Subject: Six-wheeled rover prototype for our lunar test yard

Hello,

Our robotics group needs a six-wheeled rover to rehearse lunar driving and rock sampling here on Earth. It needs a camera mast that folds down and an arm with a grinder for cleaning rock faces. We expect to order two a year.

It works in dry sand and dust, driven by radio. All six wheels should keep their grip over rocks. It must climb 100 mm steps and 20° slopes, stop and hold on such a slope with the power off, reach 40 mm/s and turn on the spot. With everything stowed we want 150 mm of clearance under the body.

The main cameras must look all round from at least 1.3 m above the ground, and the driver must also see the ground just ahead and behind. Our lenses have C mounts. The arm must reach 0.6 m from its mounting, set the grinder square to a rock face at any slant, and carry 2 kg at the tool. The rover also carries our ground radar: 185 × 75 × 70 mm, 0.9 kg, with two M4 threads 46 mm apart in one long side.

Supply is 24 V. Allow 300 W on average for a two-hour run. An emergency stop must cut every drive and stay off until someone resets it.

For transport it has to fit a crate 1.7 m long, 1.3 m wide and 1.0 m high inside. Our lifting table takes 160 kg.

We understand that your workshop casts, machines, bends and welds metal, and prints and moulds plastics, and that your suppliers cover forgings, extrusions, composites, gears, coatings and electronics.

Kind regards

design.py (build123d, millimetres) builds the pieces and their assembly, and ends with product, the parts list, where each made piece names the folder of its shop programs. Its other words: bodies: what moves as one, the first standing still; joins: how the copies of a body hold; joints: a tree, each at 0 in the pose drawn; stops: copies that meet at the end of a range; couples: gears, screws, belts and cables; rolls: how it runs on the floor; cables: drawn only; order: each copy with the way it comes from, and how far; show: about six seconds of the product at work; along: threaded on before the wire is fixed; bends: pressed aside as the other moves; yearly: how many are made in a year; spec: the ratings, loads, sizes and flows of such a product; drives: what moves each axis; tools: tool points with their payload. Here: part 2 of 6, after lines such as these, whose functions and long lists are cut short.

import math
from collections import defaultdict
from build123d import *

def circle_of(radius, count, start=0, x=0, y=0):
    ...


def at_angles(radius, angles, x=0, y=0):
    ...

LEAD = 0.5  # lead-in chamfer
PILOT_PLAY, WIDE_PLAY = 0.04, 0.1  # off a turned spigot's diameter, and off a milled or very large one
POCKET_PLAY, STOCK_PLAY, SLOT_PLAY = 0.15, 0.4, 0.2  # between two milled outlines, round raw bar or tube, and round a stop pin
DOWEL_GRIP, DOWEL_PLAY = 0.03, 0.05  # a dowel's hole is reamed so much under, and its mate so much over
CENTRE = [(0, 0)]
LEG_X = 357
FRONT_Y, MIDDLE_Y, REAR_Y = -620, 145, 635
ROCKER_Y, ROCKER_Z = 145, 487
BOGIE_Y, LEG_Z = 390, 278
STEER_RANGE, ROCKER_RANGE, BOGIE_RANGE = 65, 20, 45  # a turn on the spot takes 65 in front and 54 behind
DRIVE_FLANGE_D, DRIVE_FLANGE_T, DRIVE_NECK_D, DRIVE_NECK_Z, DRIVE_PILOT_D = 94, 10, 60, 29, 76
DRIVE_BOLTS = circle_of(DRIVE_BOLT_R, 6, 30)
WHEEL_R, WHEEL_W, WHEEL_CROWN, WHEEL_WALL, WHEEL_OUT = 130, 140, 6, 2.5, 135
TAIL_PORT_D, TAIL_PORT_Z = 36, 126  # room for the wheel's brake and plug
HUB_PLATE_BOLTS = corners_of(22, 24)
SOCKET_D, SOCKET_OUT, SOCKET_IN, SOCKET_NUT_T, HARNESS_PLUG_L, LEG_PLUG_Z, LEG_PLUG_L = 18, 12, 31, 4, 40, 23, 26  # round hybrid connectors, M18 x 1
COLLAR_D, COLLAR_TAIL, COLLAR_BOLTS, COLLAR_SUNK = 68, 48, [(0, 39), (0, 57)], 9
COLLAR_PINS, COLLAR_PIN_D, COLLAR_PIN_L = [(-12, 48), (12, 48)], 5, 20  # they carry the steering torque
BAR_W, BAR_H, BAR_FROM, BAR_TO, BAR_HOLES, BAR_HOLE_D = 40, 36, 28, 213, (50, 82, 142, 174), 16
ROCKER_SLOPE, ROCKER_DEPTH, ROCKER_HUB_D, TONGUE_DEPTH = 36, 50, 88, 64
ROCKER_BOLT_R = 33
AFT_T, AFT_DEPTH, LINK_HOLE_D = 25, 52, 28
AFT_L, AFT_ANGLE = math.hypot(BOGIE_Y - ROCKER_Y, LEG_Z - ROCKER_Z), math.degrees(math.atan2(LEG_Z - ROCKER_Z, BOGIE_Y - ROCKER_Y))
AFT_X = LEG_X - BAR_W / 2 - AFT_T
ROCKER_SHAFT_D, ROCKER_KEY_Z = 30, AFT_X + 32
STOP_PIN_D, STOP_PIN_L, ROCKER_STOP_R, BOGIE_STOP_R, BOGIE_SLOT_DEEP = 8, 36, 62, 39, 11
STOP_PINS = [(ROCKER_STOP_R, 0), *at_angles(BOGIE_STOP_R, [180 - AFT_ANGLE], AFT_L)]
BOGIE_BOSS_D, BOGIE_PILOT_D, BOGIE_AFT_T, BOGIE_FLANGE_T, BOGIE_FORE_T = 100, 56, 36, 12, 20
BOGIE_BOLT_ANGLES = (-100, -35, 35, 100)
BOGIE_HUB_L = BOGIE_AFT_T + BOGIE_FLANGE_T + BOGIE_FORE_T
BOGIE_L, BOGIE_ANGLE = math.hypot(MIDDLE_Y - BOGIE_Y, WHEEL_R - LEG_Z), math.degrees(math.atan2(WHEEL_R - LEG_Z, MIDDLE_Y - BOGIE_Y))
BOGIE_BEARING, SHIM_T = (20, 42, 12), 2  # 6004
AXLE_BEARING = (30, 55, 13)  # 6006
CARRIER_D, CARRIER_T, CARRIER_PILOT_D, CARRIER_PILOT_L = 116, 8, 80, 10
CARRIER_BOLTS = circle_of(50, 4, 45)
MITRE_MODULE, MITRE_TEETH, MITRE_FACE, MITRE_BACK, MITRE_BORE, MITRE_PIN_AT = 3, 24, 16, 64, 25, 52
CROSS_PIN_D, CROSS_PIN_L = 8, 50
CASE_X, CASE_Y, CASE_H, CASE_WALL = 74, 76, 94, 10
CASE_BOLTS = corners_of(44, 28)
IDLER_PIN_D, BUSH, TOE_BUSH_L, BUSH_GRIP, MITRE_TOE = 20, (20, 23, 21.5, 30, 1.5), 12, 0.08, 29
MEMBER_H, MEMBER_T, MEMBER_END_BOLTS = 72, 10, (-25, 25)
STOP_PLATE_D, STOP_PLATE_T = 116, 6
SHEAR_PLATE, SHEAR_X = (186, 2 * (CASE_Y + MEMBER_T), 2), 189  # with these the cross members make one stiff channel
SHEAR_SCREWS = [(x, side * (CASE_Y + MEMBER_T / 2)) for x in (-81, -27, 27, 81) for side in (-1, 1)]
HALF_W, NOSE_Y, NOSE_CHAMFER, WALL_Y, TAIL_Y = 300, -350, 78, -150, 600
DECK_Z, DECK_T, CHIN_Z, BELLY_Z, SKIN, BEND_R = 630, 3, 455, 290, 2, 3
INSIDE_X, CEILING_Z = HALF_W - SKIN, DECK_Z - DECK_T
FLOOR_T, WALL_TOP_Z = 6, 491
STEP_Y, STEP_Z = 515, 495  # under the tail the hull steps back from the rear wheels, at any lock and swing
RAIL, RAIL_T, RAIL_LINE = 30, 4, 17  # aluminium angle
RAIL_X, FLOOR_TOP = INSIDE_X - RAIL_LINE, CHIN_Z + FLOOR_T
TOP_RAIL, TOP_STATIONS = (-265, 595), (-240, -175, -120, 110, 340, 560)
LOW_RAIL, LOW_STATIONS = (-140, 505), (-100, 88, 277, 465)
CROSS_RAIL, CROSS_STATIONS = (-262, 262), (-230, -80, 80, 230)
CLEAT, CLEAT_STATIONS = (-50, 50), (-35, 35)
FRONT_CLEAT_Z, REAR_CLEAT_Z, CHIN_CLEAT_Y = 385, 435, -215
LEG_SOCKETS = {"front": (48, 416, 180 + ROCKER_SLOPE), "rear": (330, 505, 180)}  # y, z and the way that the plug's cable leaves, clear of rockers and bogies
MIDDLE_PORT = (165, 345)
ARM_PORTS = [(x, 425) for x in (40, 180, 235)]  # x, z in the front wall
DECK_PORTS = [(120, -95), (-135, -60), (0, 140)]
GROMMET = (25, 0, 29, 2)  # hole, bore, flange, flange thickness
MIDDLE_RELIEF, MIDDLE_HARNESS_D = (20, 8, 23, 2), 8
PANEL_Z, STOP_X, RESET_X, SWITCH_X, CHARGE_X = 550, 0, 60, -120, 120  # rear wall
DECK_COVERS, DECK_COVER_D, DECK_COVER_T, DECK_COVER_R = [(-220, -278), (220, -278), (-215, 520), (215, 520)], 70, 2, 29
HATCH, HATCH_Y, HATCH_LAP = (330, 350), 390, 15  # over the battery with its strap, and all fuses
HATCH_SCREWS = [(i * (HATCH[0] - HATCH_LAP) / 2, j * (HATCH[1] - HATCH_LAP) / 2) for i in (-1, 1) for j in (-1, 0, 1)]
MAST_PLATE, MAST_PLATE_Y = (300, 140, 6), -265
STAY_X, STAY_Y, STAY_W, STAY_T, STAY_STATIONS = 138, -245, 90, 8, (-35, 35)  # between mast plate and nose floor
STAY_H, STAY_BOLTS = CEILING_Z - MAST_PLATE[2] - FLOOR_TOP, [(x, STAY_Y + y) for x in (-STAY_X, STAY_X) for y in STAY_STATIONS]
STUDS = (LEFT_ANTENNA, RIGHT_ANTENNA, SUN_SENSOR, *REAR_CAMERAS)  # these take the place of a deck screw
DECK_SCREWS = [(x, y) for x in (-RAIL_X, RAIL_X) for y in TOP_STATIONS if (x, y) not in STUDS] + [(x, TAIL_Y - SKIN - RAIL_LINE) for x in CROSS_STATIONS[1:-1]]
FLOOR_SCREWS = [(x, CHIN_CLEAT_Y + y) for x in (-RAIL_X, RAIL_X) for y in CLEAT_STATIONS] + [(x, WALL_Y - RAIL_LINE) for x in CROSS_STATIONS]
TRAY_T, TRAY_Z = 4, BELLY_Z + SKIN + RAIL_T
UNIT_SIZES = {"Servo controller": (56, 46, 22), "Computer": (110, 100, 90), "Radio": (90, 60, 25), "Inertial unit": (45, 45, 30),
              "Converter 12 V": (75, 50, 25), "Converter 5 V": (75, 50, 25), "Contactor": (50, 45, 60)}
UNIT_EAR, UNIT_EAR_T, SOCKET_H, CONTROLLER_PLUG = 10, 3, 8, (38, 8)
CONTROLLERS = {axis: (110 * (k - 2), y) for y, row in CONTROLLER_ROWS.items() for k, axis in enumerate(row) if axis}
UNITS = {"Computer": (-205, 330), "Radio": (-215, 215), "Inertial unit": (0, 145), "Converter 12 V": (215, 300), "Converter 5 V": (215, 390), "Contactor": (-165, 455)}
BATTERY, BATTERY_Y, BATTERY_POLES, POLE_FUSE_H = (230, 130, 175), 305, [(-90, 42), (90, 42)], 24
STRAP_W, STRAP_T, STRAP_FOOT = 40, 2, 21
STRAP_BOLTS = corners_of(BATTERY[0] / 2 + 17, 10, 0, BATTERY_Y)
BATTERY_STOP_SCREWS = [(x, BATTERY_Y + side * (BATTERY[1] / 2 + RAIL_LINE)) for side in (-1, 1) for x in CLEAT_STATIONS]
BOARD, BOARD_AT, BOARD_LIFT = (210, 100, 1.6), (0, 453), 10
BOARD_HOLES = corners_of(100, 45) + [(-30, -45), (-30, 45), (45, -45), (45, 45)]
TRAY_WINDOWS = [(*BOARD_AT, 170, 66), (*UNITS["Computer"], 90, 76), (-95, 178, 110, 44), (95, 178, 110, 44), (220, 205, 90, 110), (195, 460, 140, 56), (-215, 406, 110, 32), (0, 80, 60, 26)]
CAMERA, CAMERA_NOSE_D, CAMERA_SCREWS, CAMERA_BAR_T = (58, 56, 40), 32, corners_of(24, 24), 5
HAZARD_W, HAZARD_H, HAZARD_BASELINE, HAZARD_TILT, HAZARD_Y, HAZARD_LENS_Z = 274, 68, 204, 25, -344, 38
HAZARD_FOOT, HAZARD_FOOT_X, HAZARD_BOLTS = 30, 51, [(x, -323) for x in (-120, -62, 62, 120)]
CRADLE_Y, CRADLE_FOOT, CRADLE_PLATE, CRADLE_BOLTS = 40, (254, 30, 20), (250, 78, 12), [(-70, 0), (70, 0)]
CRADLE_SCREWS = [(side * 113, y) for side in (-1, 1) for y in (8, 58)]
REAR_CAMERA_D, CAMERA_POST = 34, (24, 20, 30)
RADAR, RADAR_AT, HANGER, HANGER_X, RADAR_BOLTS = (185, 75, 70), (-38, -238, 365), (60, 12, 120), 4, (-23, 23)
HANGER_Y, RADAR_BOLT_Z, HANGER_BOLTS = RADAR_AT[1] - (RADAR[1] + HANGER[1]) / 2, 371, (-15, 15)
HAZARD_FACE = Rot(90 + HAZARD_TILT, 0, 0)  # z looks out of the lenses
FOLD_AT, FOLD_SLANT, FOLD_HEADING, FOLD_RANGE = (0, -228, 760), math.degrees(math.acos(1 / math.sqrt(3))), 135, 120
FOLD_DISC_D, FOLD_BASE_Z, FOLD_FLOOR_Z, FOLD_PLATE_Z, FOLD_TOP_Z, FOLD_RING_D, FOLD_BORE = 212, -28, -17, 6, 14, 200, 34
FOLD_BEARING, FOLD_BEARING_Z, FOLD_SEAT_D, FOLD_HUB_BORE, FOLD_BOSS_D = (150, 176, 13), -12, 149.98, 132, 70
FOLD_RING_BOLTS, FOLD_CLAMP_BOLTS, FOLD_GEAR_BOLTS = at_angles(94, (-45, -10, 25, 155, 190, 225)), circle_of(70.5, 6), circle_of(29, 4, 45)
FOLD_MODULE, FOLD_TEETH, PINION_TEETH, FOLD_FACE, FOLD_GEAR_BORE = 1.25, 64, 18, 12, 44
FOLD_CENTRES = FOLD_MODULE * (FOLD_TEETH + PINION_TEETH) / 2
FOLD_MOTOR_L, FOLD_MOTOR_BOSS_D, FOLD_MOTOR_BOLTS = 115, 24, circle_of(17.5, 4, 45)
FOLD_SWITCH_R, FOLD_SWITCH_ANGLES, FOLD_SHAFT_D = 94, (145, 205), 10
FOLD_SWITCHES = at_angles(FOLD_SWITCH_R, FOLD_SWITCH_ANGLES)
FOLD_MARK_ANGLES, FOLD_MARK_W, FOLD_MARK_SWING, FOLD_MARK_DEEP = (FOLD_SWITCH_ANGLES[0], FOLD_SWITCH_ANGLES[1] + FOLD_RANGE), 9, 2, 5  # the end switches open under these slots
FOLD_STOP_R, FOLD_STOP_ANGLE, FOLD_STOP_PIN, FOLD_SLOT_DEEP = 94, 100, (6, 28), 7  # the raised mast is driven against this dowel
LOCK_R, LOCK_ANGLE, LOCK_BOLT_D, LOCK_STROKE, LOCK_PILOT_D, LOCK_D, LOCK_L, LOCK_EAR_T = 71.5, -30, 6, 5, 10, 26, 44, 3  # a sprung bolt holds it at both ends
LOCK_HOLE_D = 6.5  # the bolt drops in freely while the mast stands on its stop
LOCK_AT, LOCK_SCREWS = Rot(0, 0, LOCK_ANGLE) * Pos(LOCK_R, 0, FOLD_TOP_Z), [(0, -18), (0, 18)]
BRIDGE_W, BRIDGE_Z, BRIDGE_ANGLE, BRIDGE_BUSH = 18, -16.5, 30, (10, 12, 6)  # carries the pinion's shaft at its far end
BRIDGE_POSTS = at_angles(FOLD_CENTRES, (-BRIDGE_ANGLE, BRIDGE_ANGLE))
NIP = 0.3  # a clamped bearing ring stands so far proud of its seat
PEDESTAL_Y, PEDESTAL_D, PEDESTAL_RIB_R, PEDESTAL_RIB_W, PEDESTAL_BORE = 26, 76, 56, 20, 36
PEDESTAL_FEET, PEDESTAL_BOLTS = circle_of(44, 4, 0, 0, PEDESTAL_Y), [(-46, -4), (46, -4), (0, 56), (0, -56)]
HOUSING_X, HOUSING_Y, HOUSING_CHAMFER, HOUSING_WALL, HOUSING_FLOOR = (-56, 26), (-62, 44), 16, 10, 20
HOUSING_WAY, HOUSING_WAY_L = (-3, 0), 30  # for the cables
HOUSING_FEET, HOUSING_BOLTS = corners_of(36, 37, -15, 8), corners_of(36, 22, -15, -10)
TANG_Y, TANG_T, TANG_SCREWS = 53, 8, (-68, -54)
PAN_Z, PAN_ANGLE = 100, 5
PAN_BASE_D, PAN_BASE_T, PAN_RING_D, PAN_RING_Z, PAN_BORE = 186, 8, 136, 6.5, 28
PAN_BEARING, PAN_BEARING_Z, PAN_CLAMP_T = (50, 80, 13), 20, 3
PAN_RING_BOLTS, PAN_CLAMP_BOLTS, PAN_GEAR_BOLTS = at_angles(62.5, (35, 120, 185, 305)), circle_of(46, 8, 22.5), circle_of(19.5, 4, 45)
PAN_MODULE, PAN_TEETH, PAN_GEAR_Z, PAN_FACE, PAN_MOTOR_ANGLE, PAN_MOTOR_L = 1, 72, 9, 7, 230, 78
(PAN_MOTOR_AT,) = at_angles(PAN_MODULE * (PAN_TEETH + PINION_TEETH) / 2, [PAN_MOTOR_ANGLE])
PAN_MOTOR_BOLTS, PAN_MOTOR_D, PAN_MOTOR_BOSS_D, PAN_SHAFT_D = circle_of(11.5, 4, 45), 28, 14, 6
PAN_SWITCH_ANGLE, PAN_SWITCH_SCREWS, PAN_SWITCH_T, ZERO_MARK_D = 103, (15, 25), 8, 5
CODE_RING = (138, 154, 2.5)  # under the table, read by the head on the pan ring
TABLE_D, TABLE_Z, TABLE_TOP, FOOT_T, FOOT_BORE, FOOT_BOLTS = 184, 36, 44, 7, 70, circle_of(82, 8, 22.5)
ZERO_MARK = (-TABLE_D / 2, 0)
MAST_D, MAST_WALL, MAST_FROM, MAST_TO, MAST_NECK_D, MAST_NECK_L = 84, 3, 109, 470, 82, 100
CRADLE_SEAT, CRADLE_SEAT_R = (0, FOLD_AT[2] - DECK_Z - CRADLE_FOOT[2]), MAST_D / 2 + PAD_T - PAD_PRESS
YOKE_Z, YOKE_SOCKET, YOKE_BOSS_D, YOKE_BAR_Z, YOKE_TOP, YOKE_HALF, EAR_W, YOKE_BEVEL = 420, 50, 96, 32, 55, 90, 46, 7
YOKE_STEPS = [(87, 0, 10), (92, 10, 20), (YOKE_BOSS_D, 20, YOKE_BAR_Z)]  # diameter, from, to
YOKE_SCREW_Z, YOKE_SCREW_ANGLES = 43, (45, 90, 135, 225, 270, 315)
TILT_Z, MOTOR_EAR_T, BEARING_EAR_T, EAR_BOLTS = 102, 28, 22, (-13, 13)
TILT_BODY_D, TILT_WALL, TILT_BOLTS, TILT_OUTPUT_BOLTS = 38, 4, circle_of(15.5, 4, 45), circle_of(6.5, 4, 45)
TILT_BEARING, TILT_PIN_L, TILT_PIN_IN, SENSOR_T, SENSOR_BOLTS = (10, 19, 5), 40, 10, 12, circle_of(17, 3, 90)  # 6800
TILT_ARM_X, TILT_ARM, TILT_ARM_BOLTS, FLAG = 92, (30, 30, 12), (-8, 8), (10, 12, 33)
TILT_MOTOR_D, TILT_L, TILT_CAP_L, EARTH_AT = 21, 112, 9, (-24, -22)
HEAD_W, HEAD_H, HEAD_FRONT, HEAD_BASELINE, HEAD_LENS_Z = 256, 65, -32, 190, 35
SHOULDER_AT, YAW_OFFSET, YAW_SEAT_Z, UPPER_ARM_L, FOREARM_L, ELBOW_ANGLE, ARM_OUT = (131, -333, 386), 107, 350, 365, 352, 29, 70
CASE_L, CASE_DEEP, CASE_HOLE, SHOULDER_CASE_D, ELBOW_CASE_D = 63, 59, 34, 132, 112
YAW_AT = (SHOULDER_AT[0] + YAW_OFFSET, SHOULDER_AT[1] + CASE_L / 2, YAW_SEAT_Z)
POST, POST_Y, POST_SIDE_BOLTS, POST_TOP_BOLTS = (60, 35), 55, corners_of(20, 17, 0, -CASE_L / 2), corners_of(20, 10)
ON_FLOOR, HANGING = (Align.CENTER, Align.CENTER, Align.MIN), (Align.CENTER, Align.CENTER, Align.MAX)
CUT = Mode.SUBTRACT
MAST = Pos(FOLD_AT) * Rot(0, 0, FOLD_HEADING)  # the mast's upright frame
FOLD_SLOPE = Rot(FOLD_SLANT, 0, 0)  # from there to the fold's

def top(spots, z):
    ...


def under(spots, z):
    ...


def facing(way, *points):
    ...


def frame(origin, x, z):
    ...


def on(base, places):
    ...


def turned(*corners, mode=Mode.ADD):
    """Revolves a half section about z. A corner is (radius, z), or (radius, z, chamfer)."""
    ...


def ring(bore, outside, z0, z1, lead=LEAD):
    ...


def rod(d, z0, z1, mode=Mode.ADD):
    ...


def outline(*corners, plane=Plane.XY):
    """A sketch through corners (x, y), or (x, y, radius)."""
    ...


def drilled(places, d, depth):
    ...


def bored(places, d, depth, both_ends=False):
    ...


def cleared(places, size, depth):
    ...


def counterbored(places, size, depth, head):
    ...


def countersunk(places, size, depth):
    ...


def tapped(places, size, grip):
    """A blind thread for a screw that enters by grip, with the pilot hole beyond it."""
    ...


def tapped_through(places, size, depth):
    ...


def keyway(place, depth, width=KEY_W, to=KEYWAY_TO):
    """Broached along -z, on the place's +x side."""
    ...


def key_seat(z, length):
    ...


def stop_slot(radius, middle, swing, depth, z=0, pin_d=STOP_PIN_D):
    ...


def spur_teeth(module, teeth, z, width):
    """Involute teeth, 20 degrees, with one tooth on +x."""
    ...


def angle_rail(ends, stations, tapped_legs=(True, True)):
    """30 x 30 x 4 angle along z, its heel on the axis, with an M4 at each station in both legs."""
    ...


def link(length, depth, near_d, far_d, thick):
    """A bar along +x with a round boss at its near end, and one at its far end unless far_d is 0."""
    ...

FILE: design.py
def make_rocker_aft():
    turn = ROCKER_SLOPE - AFT_ANGLE
    with BuildPart() as rocker:
        link(AFT_L, AFT_DEPTH, ROCKER_HUB_D, BOGIE_BOSS_D, AFT_T)
        bored(top(CENTRE, AFT_T), ROCKER_SHAFT_D, AFT_T, both_ends=True)
        keyway(Pos(0, 0, AFT_T) * Rot(0, 0, -AFT_ANGLE), AFT_T)
        tapped_through(top(circle_of(ROCKER_BOLT_R, 6, 30 + turn), AFT_T), 8, AFT_T)
        bored(top([(AFT_L, 0)], AFT_T), BOGIE_BEARING[0], AFT_T, both_ends=True)
        drilled(top(STOP_PINS, AFT_T), STOP_PIN_D - DOWEL_GRIP, AFT_T)
        drilled(top([(98 + 45 * k, 0) for k in range(4)], AFT_T), LINK_HOLE_D, AFT_T)
    return rocker.part


def make_bogie_aft():
    reach = REAR_Y - BOGIE_Y
    with BuildPart() as arm:
        link(reach - BAR_FROM, BAR_H, BOGIE_BOSS_D, 0, BOGIE_AFT_T)
        bored(top(CENTRE, BOGIE_AFT_T), BOGIE_PILOT_D, BOGIE_AFT_T, both_ends=True)
        tapped_through(top(at_angles(BOGIE_STOP_R, BOGIE_BOLT_ANGLES), BOGIE_AFT_T), 8, BOGIE_AFT_T)
        for z in (0, BOGIE_AFT_T - BOGIE_SLOT_DEEP):  # one for each side of the rover
            stop_slot(BOGIE_STOP_R, 180, BOGIE_RANGE, BOGIE_SLOT_DEEP, z)
        tapped(facing((0, -1, 0), *[(reach - y, -BAR_H / 2, BOGIE_AFT_T / 2) for _, y in COLLAR_BOLTS]), 8, 15)
        drilled(facing((0, -1, 0), *[(reach - y, -BAR_H / 2, BOGIE_AFT_T / 2 + x) for x, y in COLLAR_PINS]), COLLAR_PIN_D, COLLAR_PIN_L / 2)
        drilled(facing((0, 1, 0), *[(x, BAR_H / 2, BOGIE_AFT_T / 2) for x in (99, 131, 163)]), BAR_HOLE_D, BAR_H)
    return arm.part


def make_bogie_fore():
    axle = Pos(BOGIE_L, 0) * Rot(0, 0, -BOGIE_ANGLE)  # level again, at the middle wheel
    with BuildPart() as arm:
        link(BOGIE_L, ROCKER_DEPTH, BOGIE_BOSS_D, BOGIE_BOSS_D, BOGIE_FORE_T)
        bored(top(CENTRE, BOGIE_FORE_T), BOGIE_PILOT_D, BOGIE_FORE_T, both_ends=True)
        cleared(top(at_angles(BOGIE_STOP_R, [a - BOGIE_ANGLE for a in BOGIE_BOLT_ANGLES]), BOGIE_FORE_T), 8, BOGIE_FORE_T)
        tapped_through(on(axle, top(HUB_PLATE_BOLTS, BOGIE_FORE_T)), 5, BOGIE_FORE_T)
        drilled(on(axle, top([(0, TAIL_PORT_Z - WHEEL_R)], BOGIE_FORE_T)), TAIL_PORT_D, BOGIE_FORE_T)
        drilled(top([(80 + 42 * k, 0) for k in range(4)], BOGIE_FORE_T), LINK_HOLE_D, BOGIE_FORE_T)
    return arm.part


def make_bogie_hub():
    pilot, seat, wide = (BOGIE_PILOT_D - PILOT_PLAY) / 2, BOGIE_BEARING[1] / 2, BOGIE_BEARING[2]
    with BuildPart() as hub:
        turned((seat, 0, LEAD), (pilot, 0, 1), (pilot, BOGIE_AFT_T), (BOGIE_BOSS_D / 2, BOGIE_AFT_T), (BOGIE_BOSS_D / 2, BOGIE_AFT_T + BOGIE_FLANGE_T),
               (pilot, BOGIE_AFT_T + BOGIE_FLANGE_T), (pilot, BOGIE_HUB_L, 1), (seat, BOGIE_HUB_L, LEAD), (seat, BOGIE_HUB_L - wide), (seat - 3, BOGIE_HUB_L - wide), (seat - 3, wide), (seat, wide))
        cleared(top(at_angles(BOGIE_STOP_R, BOGIE_BOLT_ANGLES), BOGIE_AFT_T + BOGIE_FLANGE_T), 8, BOGIE_FLANGE_T)
    return hub.part


def make_bogie_pin():
    r, end = BOGIE_BEARING[0] / 2 - 0.005, AFT_T + 2 * SHIM_T + BOGIE_HUB_L - LEAD
    with BuildPart() as pin:
        turned((0, -5), (16, -5, 1), (16, 0), (r, 0), (r, end, LEAD), (0, end))
        tapped(top(CENTRE, end), 8, 16)
    return pin.part


def make_bogie_spacer():
    with BuildPart() as spacer:
        ring(BOGIE_BEARING[0] + 0.2, 27, BOGIE_BEARING[2], BOGIE_HUB_L - BOGIE_BEARING[2], 0.3)
    return spacer.part


# Differential: the rocker shaft's z runs outward along the rocker axis from the middle of the body
def make_rocker_shaft():
    collar, end, r = INSIDE_X + CARRIER_PILOT_L, LEG_X + BAR_W / 2 - LEAD, ROCKER_SHAFT_D / 2
    with BuildPart() as shaft:
        turned((0, 32), (MITRE_BORE / 2 - 0.01, 32, 1), (MITRE_BORE / 2 - 0.01, MITRE_BACK + LEAD), (r, MITRE_BACK + LEAD, 1), (r, CASE_X + 10), (r - 2.5, CASE_X + 20), (r - 2.5, collar - 40), (r, collar - 30), (r, collar), (19, collar, LEAD), (19, AFT_X, LEAD),
               (r - 0.01, AFT_X), (r - 0.01, end, 1), (0, end))
        key_seat(ROCKER_KEY_Z, 50)
        tapped(top(CENTRE, end), 8, 16)
        drilled(facing((0, 1, 0), (0, r, MITRE_PIN_AT)), CROSS_PIN_D, 2 * r)
    return shaft.part


def make_bearing_carrier():
    seat, pilot = AXLE_BEARING[1] / 2, (CARRIER_PILOT_D - PILOT_PLAY) / 2
    with BuildPart() as carrier:
        turned((seat - 3.5, -CARRIER_T, LEAD), (CARRIER_D / 2, -CARRIER_T, LEAD), (CARRIER_D / 2, 0, LEAD), (pilot, 0), (pilot, CARRIER_PILOT_L, 1),
               (seat, CARRIER_PILOT_L, LEAD), (seat, CARRIER_PILOT_L - AXLE_BEARING[2]), (seat - 3.5, CARRIER_PILOT_L - AXLE_BEARING[2]))
        cleared(top(CARRIER_BOLTS, 0), 6, CARRIER_T)
    return carrier.part


def make_stop_plate():
    with BuildPart() as plate:
        with BuildSketch():
            Circle(STOP_PLATE_D / 2)
            SlotArc(CenterArc((0, 0), ROCKER_STOP_R - 2, AFT_ANGLE - ROCKER_RANGE, 2 * ROCKER_RANGE), 30)
        extrude(amount=STOP_PLATE_T)
        rod(CARRIER_PILOT_D + 0.4, 0, STOP_PLATE_T, CUT)
        tapped_through(top(CARRIER_BOLTS, STOP_PLATE_T), 6, STOP_PLATE_T)
        stop_slot(ROCKER_STOP_R, AFT_ANGLE, ROCKER_RANGE, STOP_PLATE_T)
    return plate.part


def make_differential_case():
    with BuildPart() as case:
        with BuildSketch():
            RectangleRounded(2 * CASE_X, 2 * CASE_Y, 4)
            RectangleRounded(2 * (CASE_X - CASE_WALL), 2 * (MITRE_BACK + BUSH[4] + 0.1), 12, mode=CUT)
        extrude(amount=CASE_H / 2, both=True)
        for side in (-1, 1):
            bored(facing((side, 0, 0), (side * CASE_X, 0, 0)), CARRIER_PILOT_D, CASE_WALL)
            tapped_through(facing((side, 0, 0), *[(side * CASE_X, y, z) for y, z in CARRIER_BOLTS]), 6, CASE_WALL)
            bored(facing((0, side, 0), (0, side * CASE_Y, 0)), IDLER_PIN_D, CASE_WALL + 1)
            tapped_through(facing((0, side, 0), *[(x, side * CASE_Y, z) for x, z in CASE_BOLTS]), 6, CASE_WALL + 1)
    return case.part


def make_idler_pin():
    r = (IDLER_PIN_D - PILOT_PLAY) / 2
    with BuildPart() as pin:
        turned((0, 0.1 - CASE_Y), (r, 0.1 - CASE_Y, 1), (r, CASE_Y - 0.1, 1), (0, CASE_Y - 0.1))
    return pin.part


def make_cross_member():
    with BuildPart() as member:
        Box(2 * INSIDE_X, MEMBER_H, MEMBER_T, align=ON_FLOOR)
        cleared(top(CASE_BOLTS, MEMBER_T), 6, MEMBER_T)
        drilled(top([(side * x, 0) for side in (-1, 1) for x in (85, 143, 201, 259)], MEMBER_T), 48, MEMBER_T)
        for side in (-1, 1):
            tapped(facing((side, 0, 0), *[(side * INSIDE_X, y, MEMBER_T / 2) for y in MEMBER_END_BOLTS]), 5, 10)
        tapped(facing((0, 1, 0), *[(side * SHEAR_X + x, MEMBER_H / 2, MEMBER_T / 2) for side in (-1, 1) for x, y in SHEAR_SCREWS if y > 0]), 4, 6)
    return member.part


def make_shear_plate():
    length, width, thick = SHEAR_PLATE
    with BuildPart() as plate:
        with BuildSketch():
            RectangleRounded(length, width, 4)
            Circle(50, mode=CUT)
        extrude(amount=thick)
        cleared(top(SHEAR_SCREWS, thick), 4, thick)
    return plate.part


# Body: x and y are the rover's
def nose_plan(inset, rear, z=0):
    half, front = HALF_W - inset, NOSE_Y + inset
    corner, radius = NOSE_CHAMFER - inset * (2 - math.sqrt(2)), BEND_R + SKIN - inset
    return outline((half, rear), (-half, rear), (-half, front + corner, radius), (corner - half, front, radius), (half - corner, front, radius), (half, front + corner, radius),
                   plane=Plane.XY.offset(z))


def deck_cover_screws(x=0, y=0):
    return circle_of(DECK_COVER_R, 4, 45, x, y)


def on_pedestal(spots):
    """From the mast's upright frame to the rover's x and y."""
    return [tuple((MAST * Pos(x, y)).position)[:2] for x, y in spots]


def hatch_screws():
    return [(x, HATCH_Y + y) for x, y in HATCH_SCREWS]


def make_deck():
    with BuildPart() as deck:
        extrude(nose_plan(0, TAIL_Y), DECK_T)
        with BuildSketch():
            with Locations((0, HATCH_Y)):
                RectangleRounded(HATCH[0] - 2 * HATCH_LAP, HATCH[1] - 2 * HATCH_LAP, 8)
        extrude(amount=DECK_T, mode=CUT)
        countersunk(top(DECK_SCREWS, DECK_T), 4, DECK_T)
        cleared(top(STUDS, DECK_T), 4, DECK_T)
        countersunk(top(STAY_BOLTS, DECK_T), 4, DECK_T)
        cleared(top(on_pedestal(PEDESTAL_FEET), DECK_T), 6, DECK_T)
        drilled(top(on_pedestal([(0, PEDESTAL_Y)]), DECK_T), PEDESTAL_BORE, DECK_T)
        cleared(top([(x, CRADLE_Y) for x, _ in CRADLE_BOLTS], DECK_T), 5, DECK_T)
        cleared(top(HAZARD_BOLTS, DECK_T), 4, DECK_T)
        drilled(top(DECK_PORTS, DECK_T), GROMMET[0], DECK_T)
        drilled(top(DECK_COVERS, DECK_T), 46, DECK_T)
        tapped_through(top([spot for cover in DECK_COVERS for spot in deck_cover_screws(*cover)] + hatch_screws(), DECK_T), 3, DECK_T)
    return deck.part


def make_deck_cover():
    with BuildPart() as cover:
        Cylinder(DECK_COVER_D / 2, DECK_COVER_T, align=ON_FLOOR)
        countersunk(top(deck_cover_screws(), DECK_COVER_T), 3, DECK_COVER_T)
    return cover.part


def make_hatch():
    with BuildPart() as hatch:
        with BuildSketch():
            RectangleRounded(*HATCH, HATCH_LAP / 2)
        extrude(amount=DECK_COVER_T)
        countersunk(top(HATCH_SCREWS, DECK_COVER_T), 3, DECK_COVER_T)
    return hatch.part


def make_mast_stay():
    with BuildPart() as stay:
        Box(STAY_W, STAY_H, STAY_T, align=(Align.CENTER, Align.MIN, Align.MIN))
        drilled(top([(0, STAY_H / 2 + y) for y in (-36, 36)], STAY_T), 58, STAY_T)
        for side, y in ((-1, 0), (1, STAY_H)):
            tapped(facing((0, side, 0), *[(x, y, STAY_T / 2) for x in STAY_STATIONS]), 4, 10)
    return stay.part


def make_mast_plate():
    length, width, thick = MAST_PLATE
    with BuildPart() as plate:
        with BuildSketch():
            with Locations((0, MAST_PLATE_Y)):
                RectangleRounded(length, width, 10)
        extrude(amount=thick)
        cleared(top(STAY_BOLTS, thick), 4, thick)
        tapped_through(top(HAZARD_BOLTS, thick), 4, thick)
        cleared(top(on_pedestal(PEDESTAL_FEET), thick), 6, thick)
        drilled(top(on_pedestal([(0, PEDESTAL_Y)]), thick), PEDESTAL_BORE, thick)
    return plate.part


def nose_screws():
    spots = [(y, CEILING_Z - RAIL_LINE) for y in TOP_STATIONS if y < WALL_Y] + [(CHIN_CLEAT_Y + y, FLOOR_TOP + RAIL_LINE) for y in CLEAT_STATIONS]
    return [place for side in (-1, 1) for place in facing((side, 0, 0), *[(side * HALF_W, y, z) for y, z in spots])]


def make_nose():
    with BuildPart() as nose:
        extrude(nose_plan(0, WALL_Y, CHIN_Z), CEILING_Z - CHIN_Z)
        extrude(nose_plan(SKIN, WALL_Y, CHIN_Z), CEILING_Z - CHIN_Z, mode=CUT)
        cleared(nose_screws(), 4, SKIN)
    return nose.part


def post_bolts():
    return [(YAW_AT[0] + x, YAW_AT[1] + POST_Y + POST[1] / 2 + y) for x, y in POST_TOP_BOLTS]


def hanger_bolts():
    return [(HANGER_X + x, HANGER_Y) for x in HANGER_BOLTS]


def make_nose_floor():
    with BuildPart() as floor:
        extrude(nose_plan(SKIN + 0.4, WALL_Y - 0.4), FLOOR_T)
        countersunk(under(FLOOR_SCREWS + STAY_BOLTS, 0), 4, FLOOR_T)
        cleared(top(post_bolts(), FLOOR_T), 6, FLOOR_T)
        cleared(top(hanger_bolts(), FLOOR_T), 5, FLOOR_T)
    return floor.part


def wall_screws():
    cleat = lambda z: [(x, z + step) for x in (-RAIL_X, RAIL_X) for step in CLEAT_STATIONS]
    return (facing((0, -1, 0), *[(x, WALL_Y, z) for x, z in cleat(FRONT_CLEAT_Z)]),
            facing((0, 1, 0), *[(x, WALL_Y + SKIN, FLOOR_TOP + RAIL_LINE) for x in CROSS_STATIONS]),
            facing((0, 1, 0), *[(x, STEP_Y, z) for x, z in cleat(REAR_CLEAT_Z)], *[(x, TAIL_Y, CEILING_Z - RAIL_LINE) for x in CROSS_STATIONS]))


def tray_screws():
    return [(x, y) for x in (-RAIL_X, RAIL_X) for y in LOW_STATIONS]


def hull_side():
    """The hull's outer line as y, z and radius, from the front wall's foot to the tail's top."""
    outer = BEND_R + SKIN
    return (WALL_Y, BELLY_Z, outer), (STEP_Y, BELLY_Z, outer), (STEP_Y, STEP_Z, BEND_R), (TAIL_Y, STEP_Z, outer), (TAIL_Y, CEILING_Z)


def make_hull_pan():
    front, step, rear, floor, shelf = WALL_Y + SKIN, STEP_Y - SKIN, TAIL_Y - SKIN, BELLY_Z + SKIN, STEP_Z + SKIN
    with BuildPart() as pan:
        extrude(outline((WALL_Y, WALL_TOP_Z), *hull_side(), (rear, CEILING_Z), (rear, shelf, BEND_R), (step, shelf, BEND_R + SKIN), (step, floor, BEND_R), (front, floor, BEND_R), (front, WALL_TOP_Z),
                        plane=Plane.YZ), INSIDE_X, both=True)
        cleared([place for row in wall_screws() for place in row] + under(tray_screws(), BELLY_Z), 4, SKIN)
        drilled(facing((0, -1, 0), *[(x, WALL_Y, z) for x, z in ARM_PORTS]), GROMMET[0], SKIN)
        drilled(facing((0, 1, 0), *[(x, TAIL_Y, PANEL_Z) for x in (STOP_X, RESET_X, SWITCH_X)]), 22.3, SKIN)  # IEC 60947-5-1 panel hole
        drilled(facing((0, 1, 0), (CHARGE_X, TAIL_Y, PANEL_Z)), 20.2, SKIN)  # GX20 socket
    return pan.part


def side_screws():
    """As (y, z): the M4 into rails and cleats, and the M5 into the cross members."""
    return ([(y, CEILING_Z - RAIL_LINE) for y in TOP_STATIONS if y > WALL_Y] + [(y, BELLY_Z + SKIN + RAIL_LINE) for y in LOW_STATIONS]
            + [(y, z + step) for y, z in ((WALL_Y + SKIN + RAIL_LINE, FRONT_CLEAT_Z), (STEP_Y - SKIN - RAIL_LINE, REAR_CLEAT_Z)) for step in CLEAT_STATIONS],
            [(ROCKER_Y + side * (CASE_Y + MEMBER_T / 2), ROCKER_Z + z) for side in (-1, 1) for z in MEMBER_END_BOLTS])


def make_side_panel():
    with BuildPart() as panel:  # its x and y are the rover's y and z
        extrude(outline((WALL_Y, CEILING_Z), *hull_side()), SKIN)
        for size, spots in zip((4, 5), side_screws()):
            cleared(top(spots, SKIN), size, SKIN)
        drilled(top([(ROCKER_Y, ROCKER_Z)], SKIN), CARRIER_PILOT_D + 0.4, SKIN)
        cleared(top([(ROCKER_Y + y, ROCKER_Z + z) for y, z in CARRIER_BOLTS], SKIN), 6, SKIN)
        drilled(top([(y, z) for y, z, _ in LEG_SOCKETS.values()], SKIN), SOCKET_D + 0.2, SKIN)
        drilled(top([MIDDLE_PORT], SKIN), MIDDLE_RELIEF[0], SKIN)
    return panel.part


def make_top_rail():
    return angle_rail(TOP_RAIL, TOP_STATIONS)


def make_low_rail():
    return angle_rail(LOW_RAIL, LOW_STATIONS, (False, True))


def make_cross_rail():
    return angle_rail(CROSS_RAIL, CROSS_STATIONS)


def make_cleat():
    return angle_rail(CLEAT, CLEAT_STATIONS)


def ear_screws(unit, x=0, y=0):
    return [(x + side * (UNIT_SIZES[unit][0] + UNIT_EAR) / 2, y) for side in (-1, 1)]


def unit_screws():
    return [spot for unit, at in [("Servo controller", at) for at in CONTROLLERS.values()] + list(UNITS.items()) for spot in ear_screws(unit, *at)]


def board_screws():
    return [(BOARD_AT[0] + x, BOARD_AT[1] + y) for x, y in BOARD_HOLES]


def make_tray():
    with BuildPart() as tray:  # the controllers' heat plate
        with BuildSketch():
            with Locations((0, sum(LOW_RAIL) / 2)):
                RectangleRounded(2 * (INSIDE_X - RAIL_T - 1), LOW_RAIL[1] - LOW_RAIL[0], 8)
            with Locations((0, BATTERY_Y)):
                RectangleRounded(BATTERY[0] - 30, BATTERY[1] - 30, 15, mode=CUT)
            for x, y, length, width in TRAY_WINDOWS:
                with Locations((x, y)):
                    RectangleRounded(length, width, 12, mode=CUT)
            with Locations(*[(x, 10) for x in (-165, -55, 55, 165)]):
                SlotOverall(250, 28, rotation=90, mode=CUT)
        extrude(amount=TRAY_T)
        tapped_through(top(tray_screws() + unit_screws() + STRAP_BOLTS, TRAY_T), 4, TRAY_T)
        cleared(top(BATTERY_STOP_SCREWS, TRAY_T), 4, TRAY_T)
        cleared(top(board_screws(), TRAY_T), 3, TRAY_T)
    return tray.part


def make_battery_strap():
    half, height, t = BATTERY[0] / 2 + 0.5, BATTERY[2], STRAP_T
    outer = [(half + t + STRAP_FOOT, t), (half + t, t, t), (half + t, height + t, 2 * t)]
    inner = [(half + t + STRAP_FOOT, 0), (half, 0, 2 * t), (half, height, t)]
    other_side = lambda corners: [(-x, *rest) for x, *rest in corners]
    with BuildPart() as strap:
        extrude(outline(*outer, *other_side(outer[::-1]), *other_side(inner), *inner[::-1], plane=Plane.XZ), STRAP_W / 2, both=True)
        cleared(top([(x, y - BATTERY_Y) for x, y in STRAP_BOLTS], t), 4, t)
    return strap.part


def make_power_board():
    with BuildPart() as board:
        Box(*BOARD, align=ON_FLOOR)
        drilled(top(BOARD_HOLES, BOARD[2]), 3.2, BOARD[2])
    return board.part


def camera_holes(faces):
    drilled(faces, CAMERA_NOSE_D + 0.3, CAMERA_BAR_T)
    cleared([place for face in faces for place in on(face, top(CAMERA_SCREWS, 0))], 3, CAMERA_BAR_T)


def hazard_faces():
    return [HAZARD_FACE * Pos(side * HAZARD_BASELINE / 2, HAZARD_LENS_Z) for side in (-1, 1)]


def make_hazard_bracket():
    t, inner_r = CAMERA_BAR_T, 7
    leaning = lambda up, back: tuple((HAZARD_FACE * Pos(0, up, -back)).position)[1:]
    heel = t * math.tan(math.radians((90 - HAZARD_TILT) / 2))
    with BuildPart() as bracket:
        extrude(outline((0, 0, inner_r + t), (HAZARD_FOOT, 0), (HAZARD_FOOT, t), (heel, t, inner_r), leaning(HAZARD_H, t), leaning(HAZARD_H, 0), plane=Plane.YZ), HAZARD_W / 2, both=True)
        with Locations(HAZARD_FACE * Pos(0, 9)):
            Box(2 * HAZARD_FOOT_X, HAZARD_H, 2 * HAZARD_H, align=(Align.CENTER, Align.MAX, Align.CENTER), mode=CUT)
        camera_holes(hazard_faces())
        countersunk(top([(x, y - HAZARD_Y) for x, y in HAZARD_BOLTS], t), 4, t)
    return bracket.part


def make_cradle_foot():
    with BuildPart() as foot:
        Box(*CRADLE_FOOT, align=ON_FLOOR)
        cleared(top(CRADLE_BOLTS, CRADLE_FOOT[2]), 5, CRADLE_FOOT[2])
    return foot.part

def make_cradle_plate():
    width, height, thick = CRADLE_PLATE
    with BuildPart() as plate:  # the folded mast lies on the pad in its seat
        with BuildSketch():
            Rectangle(width, height, align=(Align.CENTER, Align.MIN))
            with Locations(CRADLE_SEAT):
                Circle(CRADLE_SEAT_R, mode=CUT)
            with Locations((0, 30)):
                SlotOverall(124, 38, mode=CUT)
        extrude(amount=thick / 2, both=True)
        tapped(facing((0, -1, 0), *[(x, 0, 0) for x, _ in CRADLE_BOLTS]), 5, 12)
        tapped_through(top(CRADLE_SCREWS, thick / 2), 3, thick)
    return plate.part


def make_camera_post():
    with BuildPart() as post:
        Box(*CAMERA_POST, align=ON_FLOOR)
        cleared(top(CENTRE, CAMERA_POST[2]), 4, CAMERA_POST[2])
    return post.part


def make_radar_hanger():
    width, thick, height = HANGER
    with BuildPart() as hanger:
        Box(width, thick, height, align=HANGING)
        tapped(top([(x, 0) for x in HANGER_BOLTS], 0), 5, 10)
        counterbored(facing((0, -1, 0), *[(x, -thick / 2, RADAR_BOLT_Z - CHIN_Z) for x in RADAR_BOLTS]), 4, thick, 4)
    return hanger.part


# Mast fold: the discs' z runs along the fold axis; pedestal and housing stand upright
def make_pedestal():
    foot = DECK_Z - FOLD_AT[2]
    with BuildPart() as pedestal:
        with BuildSketch(Plane.XY.offset(foot)) as plan:
            with Locations((0, PEDESTAL_Y)):
                Circle(PEDESTAL_D / 2)
                Rectangle(2 * PEDESTAL_RIB_R, PEDESTAL_RIB_W)
                Rectangle(PEDESTAL_RIB_W, 2 * PEDESTAL_RIB_R)
            fillet(plan.vertices().filter_by(lambda v: abs(math.hypot(v.X, v.Y - PEDESTAL_Y) - PEDESTAL_D / 2) < 0.01), 10.5)
            with Locations((0, PEDESTAL_Y)):
                Circle(PEDESTAL_BORE / 2, mode=CUT)
        extrude(amount=FOLD_DISC_D)
        split(bisect_by=Plane(FOLD_SLOPE * Pos(0, 0, FOLD_BASE_Z)), keep=Keep.BOTTOM)
        tapped(under(PEDESTAL_FEET, foot), 6, 11)
        tapped(on(FOLD_SLOPE, top(PEDESTAL_BOLTS, FOLD_BASE_Z)), 6, 9)
    return pedestal.part


def make_fold_base():
    seat, hub_top, gear_z = FOLD_SEAT_D / 2, FOLD_BEARING_Z + FOLD_BEARING[2] - NIP, FOLD_BEARING_Z + 2
    spigot = (FOLD_GEAR_BORE - PILOT_PLAY) / 2
    with BuildPart() as base:
        turned((FOLD_BORE / 2, FOLD_BASE_Z, 1), (FOLD_DISC_D / 2, FOLD_BASE_Z, LEAD), (FOLD_DISC_D / 2, FOLD_FLOOR_Z, LEAD), (seat + 3.5, FOLD_FLOOR_Z), (seat + 3.5, FOLD_BEARING_Z),
               (seat, FOLD_BEARING_Z), (seat, hub_top, LEAD), (FOLD_HUB_BORE / 2, hub_top), (FOLD_HUB_BORE / 2, FOLD_FLOOR_Z), (FOLD_BOSS_D / 2, FOLD_FLOOR_Z), (FOLD_BOSS_D / 2, gear_z),
               (spigot, gear_z), (spigot, gear_z + 6, LEAD), (FOLD_BORE / 2, gear_z + 6, 1))
        stop_slot(FOLD_STOP_R, FOLD_STOP_ANGLE - FOLD_RANGE / 2, FOLD_RANGE / 2, FOLD_SLOT_DEEP, FOLD_FLOOR_Z - FOLD_SLOT_DEEP, FOLD_STOP_PIN[0])
        countersunk(top(PEDESTAL_BOLTS, FOLD_FLOOR_Z), 6, FOLD_FLOOR_Z - FOLD_BASE_Z)
        tapped_through(top(FOLD_CLAMP_BOLTS, hub_top), 4, hub_top - FOLD_BASE_Z)
        tapped(top(FOLD_GEAR_BOLTS, gear_z), 4, 8)
        tapped_through(top(FOLD_SWITCHES, FOLD_FLOOR_Z), 8, FOLD_FLOOR_Z - FOLD_BASE_Z)  # M8 x 1
    return base.part


def make_fold_clamp():
    z = FOLD_BEARING_Z + FOLD_BEARING[2]
    with BuildPart() as clamp:
        rod(FOLD_BEARING[0] + 7, z, z + 4)
        rod(FOLD_HUB_BORE - 2, z, z + 4, CUT)
        countersunk(top(FOLD_CLAMP_BOLTS, z + 4), 4, 4)
        bored(top(at_angles(LOCK_R, (LOCK_ANGLE, LOCK_ANGLE - FOLD_RANGE)), z + 4), LOCK_HOLE_D, 4)
    return clamp.part


def make_fold_ring():
    seat, low, high = FOLD_BEARING[1] / 2, FOLD_BEARING_Z - 3, FOLD_PLATE_Z - NIP
    with BuildPart() as fold_ring:
        turned((seat - 3.5, low), (FOLD_RING_D / 2, low, LEAD), (FOLD_RING_D / 2, high, LEAD), (seat, high, LEAD), (seat, FOLD_BEARING_Z), (seat - 3.5, FOLD_BEARING_Z))
        tapped(top(FOLD_RING_BOLTS, high), 4, 8)
        drilled(under(at_angles(FOLD_STOP_R, [FOLD_STOP_ANGLE]), low), FOLD_STOP_PIN[0] - DOWEL_GRIP, high - low)
        with BuildSketch(Plane.XY.offset(low)):
            for angle in FOLD_MARK_ANGLES:
                SlotArc(CenterArc((0, 0), FOLD_SWITCH_R, angle - FOLD_MARK_SWING, 2 * FOLD_MARK_SWING), FOLD_MARK_W)
        extrude(amount=FOLD_MARK_DEEP, mode=CUT)
    return fold_ring.part


def fold_motor_bolts():
    return [(FOLD_CENTRES + x, y) for x, y in FOLD_MOTOR_BOLTS]


def make_fold_plate():
    spigot, low, thick = (FOLD_BEARING[1] - WIDE_PLAY) / 2, FOLD_BEARING_Z + FOLD_BEARING[2], FOLD_TOP_Z - FOLD_PLATE_Z
    with BuildPart() as plate:
        turned((FOLD_BORE / 2, FOLD_PLATE_Z, 1), (spigot - 4, FOLD_PLATE_Z), (spigot - 4, low), (spigot, low, LEAD), (spigot, FOLD_PLATE_Z),
               (FOLD_DISC_D / 2, FOLD_PLATE_Z, LEAD), (FOLD_DISC_D / 2, FOLD_TOP_Z, LEAD), (FOLD_BORE / 2, FOLD_TOP_Z, 1))
        cleared(top(FOLD_RING_BOLTS, FOLD_TOP_Z), 4, thick)
        bored(top([(FOLD_CENTRES, 0)], FOLD_TOP_Z), FOLD_MOTOR_BOSS_D, thick)
        countersunk(under(fold_motor_bolts(), FOLD_PLATE_Z), 4, thick)
        countersunk(under(HOUSING_FEET, FOLD_PLATE_Z), 5, thick)
        tapped_through(top(BRIDGE_POSTS, FOLD_TOP_Z), 5, thick)
        bored([LOCK_AT], LOCK_PILOT_D, thick)
        tapped_through(on(LOCK_AT, top(LOCK_SCREWS, 0)), 4, thick)
    return plate.part


def make_pinion_bridge():
    _, seat, thick = BRIDGE_BUSH
    with BuildPart() as bridge:
        with BuildSketch(Plane.XY.offset(BRIDGE_Z)):
            SlotArc(CenterArc((0, 0), FOLD_CENTRES, -BRIDGE_ANGLE, 2 * BRIDGE_ANGLE), BRIDGE_W)
        extrude(amount=thick)
        with Locations(*top(BRIDGE_POSTS, BRIDGE_Z + thick)):
            Cylinder(BRIDGE_W / 2 - 1, FOLD_PLATE_Z - BRIDGE_Z - thick, align=ON_FLOOR)
        bored(under([(FOLD_CENTRES, 0)], BRIDGE_Z), seat, thick)
        counterbored(under(BRIDGE_POSTS, BRIDGE_Z), 5, FOLD_PLATE_Z - BRIDGE_Z, 5.5)
    return bridge.part


def make_fold_gear():
    with BuildPart() as gear:
        spur_teeth(FOLD_MODULE, FOLD_TEETH, 0, FOLD_FACE)
        bored(top(CENTRE, FOLD_FACE), FOLD_GEAR_BORE, FOLD_FACE, both_ends=True)
        counterbored(top(FOLD_GEAR_BOLTS, FOLD_FACE), 4, FOLD_FACE, 4)
    return gear.part


def shaft_key(shaft_d):
    """DIN 6885: the key's width, and how far the hub's keyway reaches from the axis."""
    return {6: (2, 4), 10: (3, 6.4)}[shaft_d]


def pinion(module, face, shaft_d):
    with BuildPart() as gear:
        spur_teeth(module, PINION_TEETH, 0, face)
        bored(top(CENTRE, face), shaft_d, face, both_ends=True)
        keyway(Pos(0, 0, face), face, *shaft_key(shaft_d))
    return gear.part


def make_fold_pinion():
    return pinion(FOLD_MODULE, FOLD_FACE, FOLD_SHAFT_D)


def make_fold_housing():
    (x0, x1), (y0, y1) = HOUSING_X, HOUSING_Y
    middle = ((x0 + x1) / 2, (y0 + y1) / 2)
    with BuildPart() as housing:
        with BuildSketch(Plane.XY.offset(PAN_Z)) as plan:
            with Locations(middle):
                Rectangle(x1 - x0, y1 - y0)
            chamfer(plan.vertices(), HOUSING_CHAMFER)
        extrude(amount=-FOLD_DISC_D)
        split(bisect_by=Plane(FOLD_SLOPE * Pos(0, 0, FOLD_TOP_Z)))
        with BuildSketch(Plane.XY.offset(HOUSING_FLOOR)):  # room for the pan motor and the cables
            with Locations(middle):
                RectangleRounded(x1 - x0 - 2 * HOUSING_WALL, y1 - y0 - 2 * HOUSING_WALL, 12)
        extrude(amount=PAN_Z, mode=CUT)
        drilled(on(FOLD_SLOPE, under([HOUSING_WAY], FOLD_TOP_Z)), FOLD_BORE, HOUSING_WAY_L)
        tapped(on(FOLD_SLOPE, under(HOUSING_FEET, FOLD_TOP_Z)), 5, 8)
        tapped(top(HOUSING_BOLTS, PAN_Z), 5, 10)
    return housing.part


def make_latch_tang():
    with BuildPart() as tang:  # the eye by which the mast is lifted on and off; y is the height above the pan base's underside
        extrude(outline((-35, 0), (-108, 0, 6), (-108, -42, 18), (-70, -42, 12), (-35, -10)), TANG_T / 2, both=True)
        drilled(top([(-88, -22)], TANG_T / 2), 26, TANG_T)
        tapped(facing((0, 1, 0), *[(x, 0, 0) for x in TANG_SCREWS]), 3, 5)
    return tang.part


# Pan
def tang_screws():
    return [tuple((Rot(0, 0, -FOLD_HEADING) * Pos(x, TANG_Y)).position)[:2] for x in TANG_SCREWS]


def pan_motor_bolts():
    return [(PAN_MOTOR_AT[0] + x, PAN_MOTOR_AT[1] + y) for x, y in PAN_MOTOR_BOLTS]


def make_pan_base():
    with BuildPart() as base:
        turned((PAN_BORE / 2, 0, 1), (PAN_BASE_D / 2, 0, LEAD), (PAN_BASE_D / 2, PAN_BASE_T, LEAD), (PAN_RING_D / 2, PAN_BASE_T, LEAD), (PAN_RING_D / 2, PAN_RING_Z), (PAN_BORE / 2, PAN_RING_Z, 1))
        countersunk(top(HOUSING_BOLTS, PAN_RING_Z), 5, PAN_RING_Z)
        bored(under([PAN_MOTOR_AT], 0), PAN_MOTOR_BOSS_D, PAN_RING_Z)
        countersunk(top(pan_motor_bolts(), PAN_RING_Z), 3, PAN_RING_Z)
        countersunk(under(PAN_RING_BOLTS, 0), 4, PAN_RING_Z)
        countersunk(top(tang_screws(), PAN_BASE_T), 3, PAN_BASE_T)
    return base.part


def pan_switch_screws(radius):
    return on(Rot(0, 0, PAN_SWITCH_ANGLE), facing((1, 0, 0), *[(radius, 0, z) for z in PAN_SWITCH_SCREWS]))


def make_pan_ring():
    rim, seat, bearing_top, room, face = (PAN_RING_D - PILOT_PLAY) / 2, PAN_BEARING[1] / 2, PAN_BEARING_Z + PAN_BEARING[2], 56.5, PAN_BEARING_Z + NIP
    with BuildPart() as pan_ring:
        turned((room, PAN_RING_Z), (rim, PAN_RING_Z, LEAD), (rim, TABLE_Z - 1, LEAD), (seat - 4, TABLE_Z - 1), (seat - 4, bearing_top), (seat, bearing_top), (seat, face, LEAD), (room, face))
        tapped(under(PAN_RING_BOLTS, PAN_RING_Z), 4, 10)
        tapped(under(PAN_CLAMP_BOLTS, face), 3, 7)
        tapped(pan_switch_screws(PAN_RING_D / 2), 3, 4)
    return pan_ring.part


def make_pan_clamp():
    z = PAN_BEARING_Z - PAN_CLAMP_T
    with BuildPart() as clamp:
        rod(104, z, PAN_BEARING_Z)
        rod(PAN_BEARING[1] - 8, z, PAN_BEARING_Z, CUT)
        countersunk(under(PAN_CLAMP_BOLTS, z), 3, PAN_CLAMP_T)
    return clamp.part


def make_pan_gear():
    teeth_top, spigot = PAN_GEAR_Z + PAN_FACE, (PAN_BEARING[0] - 0.02) / 2
    with BuildPart() as gear:  # its hub clamps the bearing's inner ring
        spur_teeth(PAN_MODULE, PAN_TEETH, PAN_GEAR_Z, PAN_FACE)
        turned((0, teeth_top), (spigot + 4, teeth_top), (spigot + 4, PAN_BEARING_Z), (spigot, PAN_BEARING_Z), (spigot, PAN_BEARING_Z + 3, LEAD), (0, PAN_BEARING_Z + 3))
        bored(top(CENTRE, PAN_BEARING_Z + 3), PAN_BORE, PAN_BEARING_Z + 3 - PAN_GEAR_Z, both_ends=True)
        tapped_through(top(PAN_GEAR_BOLTS, PAN_BEARING_Z + 3), 4, PAN_BEARING_Z + 3 - PAN_GEAR_Z)
    return gear.part


def make_pan_pinion():
    return pinion(PAN_MODULE, PAN_FACE, PAN_SHAFT_D)


def zero_mark(z0, z1):
    with Locations((*ZERO_MARK, z0)):
        Cylinder(ZERO_MARK_D / 2, z1 - z0, align=ON_FLOOR, mode=CUT)


def make_pan_table():
    seat, bearing_top, pilot = (PAN_BEARING[0] - 0.02) / 2, PAN_BEARING_Z + PAN_BEARING[2], (FOOT_BORE - PILOT_PLAY) / 2
    register = (CODE_RING[0] - WIDE_PLAY) / 2
    with BuildPart() as table:
        turned((PAN_BORE / 2, PAN_BEARING_Z + 3.5, LEAD), (seat, PAN_BEARING_Z + 3.5, LEAD), (seat, bearing_top), (seat + 4, bearing_top), (seat + 4, TABLE_Z - LEAD), (register, TABLE_Z - LEAD),
               (register, TABLE_Z), (TABLE_D / 2, TABLE_Z, LEAD), (TABLE_D / 2, TABLE_TOP, LEAD), (pilot, TABLE_TOP), (pilot, TABLE_TOP + 2, LEAD), (PAN_BORE / 2, TABLE_TOP + 2, 1))
        counterbored(top(PAN_GEAR_BOLTS, TABLE_TOP + 2), 4, TABLE_TOP, 6)
        tapped_through(top(FOOT_BOLTS, TABLE_TOP), 5, TABLE_TOP - TABLE_Z)
        zero_mark(TABLE_Z, TABLE_TOP)
    return table.part


def make_mast_foot():
    flange_top, spigot = TABLE_TOP + FOOT_T, (MAST_D - STOCK_PLAY) / 2 - MAST_WALL
    with BuildPart() as foot:
        turned((FOOT_BORE / 2, TABLE_TOP, LEAD), (TABLE_D / 2, TABLE_TOP, LEAD), (TABLE_D / 2, flange_top, LEAD), (MAST_NECK_D / 2, flange_top, 2), (MAST_NECK_D / 2, MAST_FROM, LEAD),
               (spigot, MAST_FROM), (spigot, MAST_FROM + 30, 1), (FOOT_BORE / 2, MAST_FROM + 30, LEAD))
        cleared(top(FOOT_BOLTS, flange_top), 5, FOOT_T)
        zero_mark(TABLE_TOP, flange_top)
    return foot.part


def tube(d, wall, length):
    rod(d, 0, length)
    rod(d - 2 * wall, 0, length, CUT)


def make_mast_tube():
    bore, length = MAST_D / 2 - MAST_WALL, MAST_TO - MAST_FROM
    with BuildPart() as mast:
        turned((bore, 0), (MAST_D / 2, 0), (MAST_D / 2, length - MAST_NECK_L), (MAST_NECK_D / 2, length - MAST_NECK_L), (MAST_NECK_D / 2, length, LEAD), (bore, length))
    return mast.part


# Head: the ears' and arms' z runs outward along the tilt axis, and their y is up
def yoke_screws(radius):
    return [Rot(0, 0, a) * facing((1, 0, 0), (radius, 0, YOKE_SCREW_Z))[0] for a in YOKE_SCREW_ANGLES]


def ear_bolts():
    return [(x, y) for x in (MOTOR_EAR_T / 2 - YOKE_HALF, YOKE_HALF - BEARING_EAR_T / 2) for y in EAR_BOLTS]


def make_yoke():
    with BuildPart() as yoke:
        with BuildSketch(Plane.XY.offset(YOKE_BAR_Z)) as plan:
            Circle(YOKE_BOSS_D / 2)
            Rectangle(2 * YOKE_HALF, EAR_W)
            fillet(plan.vertices().filter_by_position(Axis.X, -YOKE_BOSS_D / 2, YOKE_BOSS_D / 2), 6.5)
        extrude(amount=YOKE_TOP - YOKE_BAR_Z)
        for step in YOKE_STEPS:
            rod(*step)
        chamfer(yoke.edges().filter_by(Axis.Y).filter_by_position(Axis.X, -YOKE_HALF - 1, 1 - YOKE_HALF).sort_by(Axis.Z)[0], YOKE_BEVEL)
        bored(under(CENTRE, 0), MAST_NECK_D + STOCK_PLAY, YOKE_SOCKET)
        rod(GROMMET[0], 0, YOKE_TOP, CUT)
        tapped_through(top([EARTH_AT], YOKE_TOP), 3, YOKE_TOP - YOKE_SOCKET)
        tapped_through(yoke_screws(YOKE_BOSS_D / 2), 5, 9)
        counterbored(under(ear_bolts(), YOKE_BAR_Z), 5, YOKE_TOP - YOKE_BAR_Z, 8)
    return yoke.part


def ear(thick):
    foot = YOKE_TOP - TILT_Z
    with BuildSketch() as side:
        Circle(EAR_W / 2)
        Rectangle(EAR_W, -foot, align=(Align.CENTER, Align.MAX))
    extrude(side.sketch, -thick)
    tapped(facing((0, -1, 0), *[(x, foot, -thick / 2) for x in EAR_BOLTS]), 5, 10)


def make_motor_ear():
    with BuildPart() as motor_ear:
        ear(MOTOR_EAR_T)
        bored(under(CENTRE, -MOTOR_EAR_T), TILT_BODY_D, MOTOR_EAR_T - TILT_WALL)
        rod(22, -TILT_WALL, 0, CUT)
        countersunk(top(TILT_BOLTS, 0), 3, TILT_WALL)
    return motor_ear.part


def make_bearing_ear():
    with BuildPart() as bearing_ear:
        ear(BEARING_EAR_T)
        bored(top(CENTRE, 0), TILT_BEARING[1], TILT_BEARING[2])
        rod(TILT_BEARING[1] - 3, -BEARING_EAR_T, 0, CUT)
        tapped(under(SENSOR_BOLTS, -BEARING_EAR_T), 3, 8)
    return bearing_ear.part


def tilt_arm(corner):
    width, height, thick = TILT_ARM
    extrude(outline((width / 2, height), (-width / 2, height), (-width / 2, -width / 2, corner), (width / 2, -width / 2, corner)), thick)
    tapped(facing((0, 1, 0), *[(x, height, thick / 2) for x in TILT_ARM_BOLTS]), 4, 7)
    tapped(facing((0, -1, 0), (0, -width / 2, thick / 2)), 3, 6)


def make_tilt_drive_arm():
    with BuildPart() as arm:
        tilt_arm(14)
        cleared(top(TILT_OUTPUT_BOLTS, TILT_ARM[2]), 3, TILT_ARM[2])
    return arm.part


def make_tilt_idler_arm():
    boss = YOKE_HALF - TILT_ARM_X
    with BuildPart() as arm:
        tilt_arm(8)
        rod(12.8, boss, 0)  # bears on the inner ring
        bored(under(CENTRE, boss), TILT_BEARING[0] - DOWEL_GRIP, TILT_PIN_IN)  # the pin is pressed onto this floor on the bench
        rod(4.5, boss, TILT_ARM[2], CUT)
    return arm.part


def make_tilt_flag():
    with BuildPart() as flag:
        Box(*FLAG, align=HANGING)
        counterbored(under(CENTRE, -FLAG[2]), 3, FLAG[2], FLAG[2] - 20)
    return flag.part


def head_faces():
    return [frame((side * HEAD_BASELINE / 2, HEAD_FRONT, HEAD_LENS_Z), (1, 0, 0), (0, -1, 0)) for side in (-1, 1)]


def camera_bar_bolts():
    return [(side * (TILT_ARM_X + TILT_ARM[2] / 2), y) for side in (-1, 1) for y in TILT_ARM_BOLTS]


def make_camera_bar():
    t, back = CAMERA_BAR_T, HEAD_FRONT + HEAD_H
    with BuildPart() as bar:  # 65 x 65 x 5 angle
        extrude(outline((HEAD_FRONT, 0), (back, 0), (back, t), (HEAD_FRONT + t, t), (HEAD_FRONT + t, HEAD_H), (HEAD_FRONT, HEAD_H), plane=Plane.YZ), HEAD_W / 2, both=True)
        camera_holes(head_faces())
        countersunk(top(camera_bar_bolts(), t), 4, t)
    return bar.part


# Arm: each case has the frame of the drive that it holds
def drive_socket():
    bored(top(CENTRE, 0), DRIVE_PILOT_D, CASE_DEEP)
    rod(CASE_HOLE, -CASE_L, 0, CUT)
    tapped(top(DRIVE_BOLTS, 0), 4, 10)


def post_side_bolts(y):
    return facing((0, 1, 0), *[(x, y, z) for x, z in POST_SIDE_BOLTS])


def make_yaw_can():
    with BuildPart() as can:
        with BuildSketch() as plan:
            Circle(DRIVE_FLANGE_D / 2)
            Rectangle(POST[0], POST_Y, align=(Align.CENTER, Align.MIN))
            fillet(plan.vertices().filter_by_position(Axis.Y, 20, POST_Y - 5), 10.5)
        extrude(amount=-CASE_L)
        drive_socket()
        tapped(post_side_bolts(POST_Y), 6, 10)
    return can.part


def make_arm_post():
    height = CHIN_Z - YAW_SEAT_Z
    with BuildPart() as post:
        with Locations((0, POST_Y + POST[1] / 2, -CASE_L)):
            Box(*POST, height + CASE_L, align=ON_FLOOR)
        counterbored(post_side_bolts(POST_Y + POST[1]), 6, POST[1], 10)
        tapped(top([(x, POST_Y + POST[1] / 2 + y) for x, y in POST_TOP_BOLTS], height), 6, 10)
    return post.part
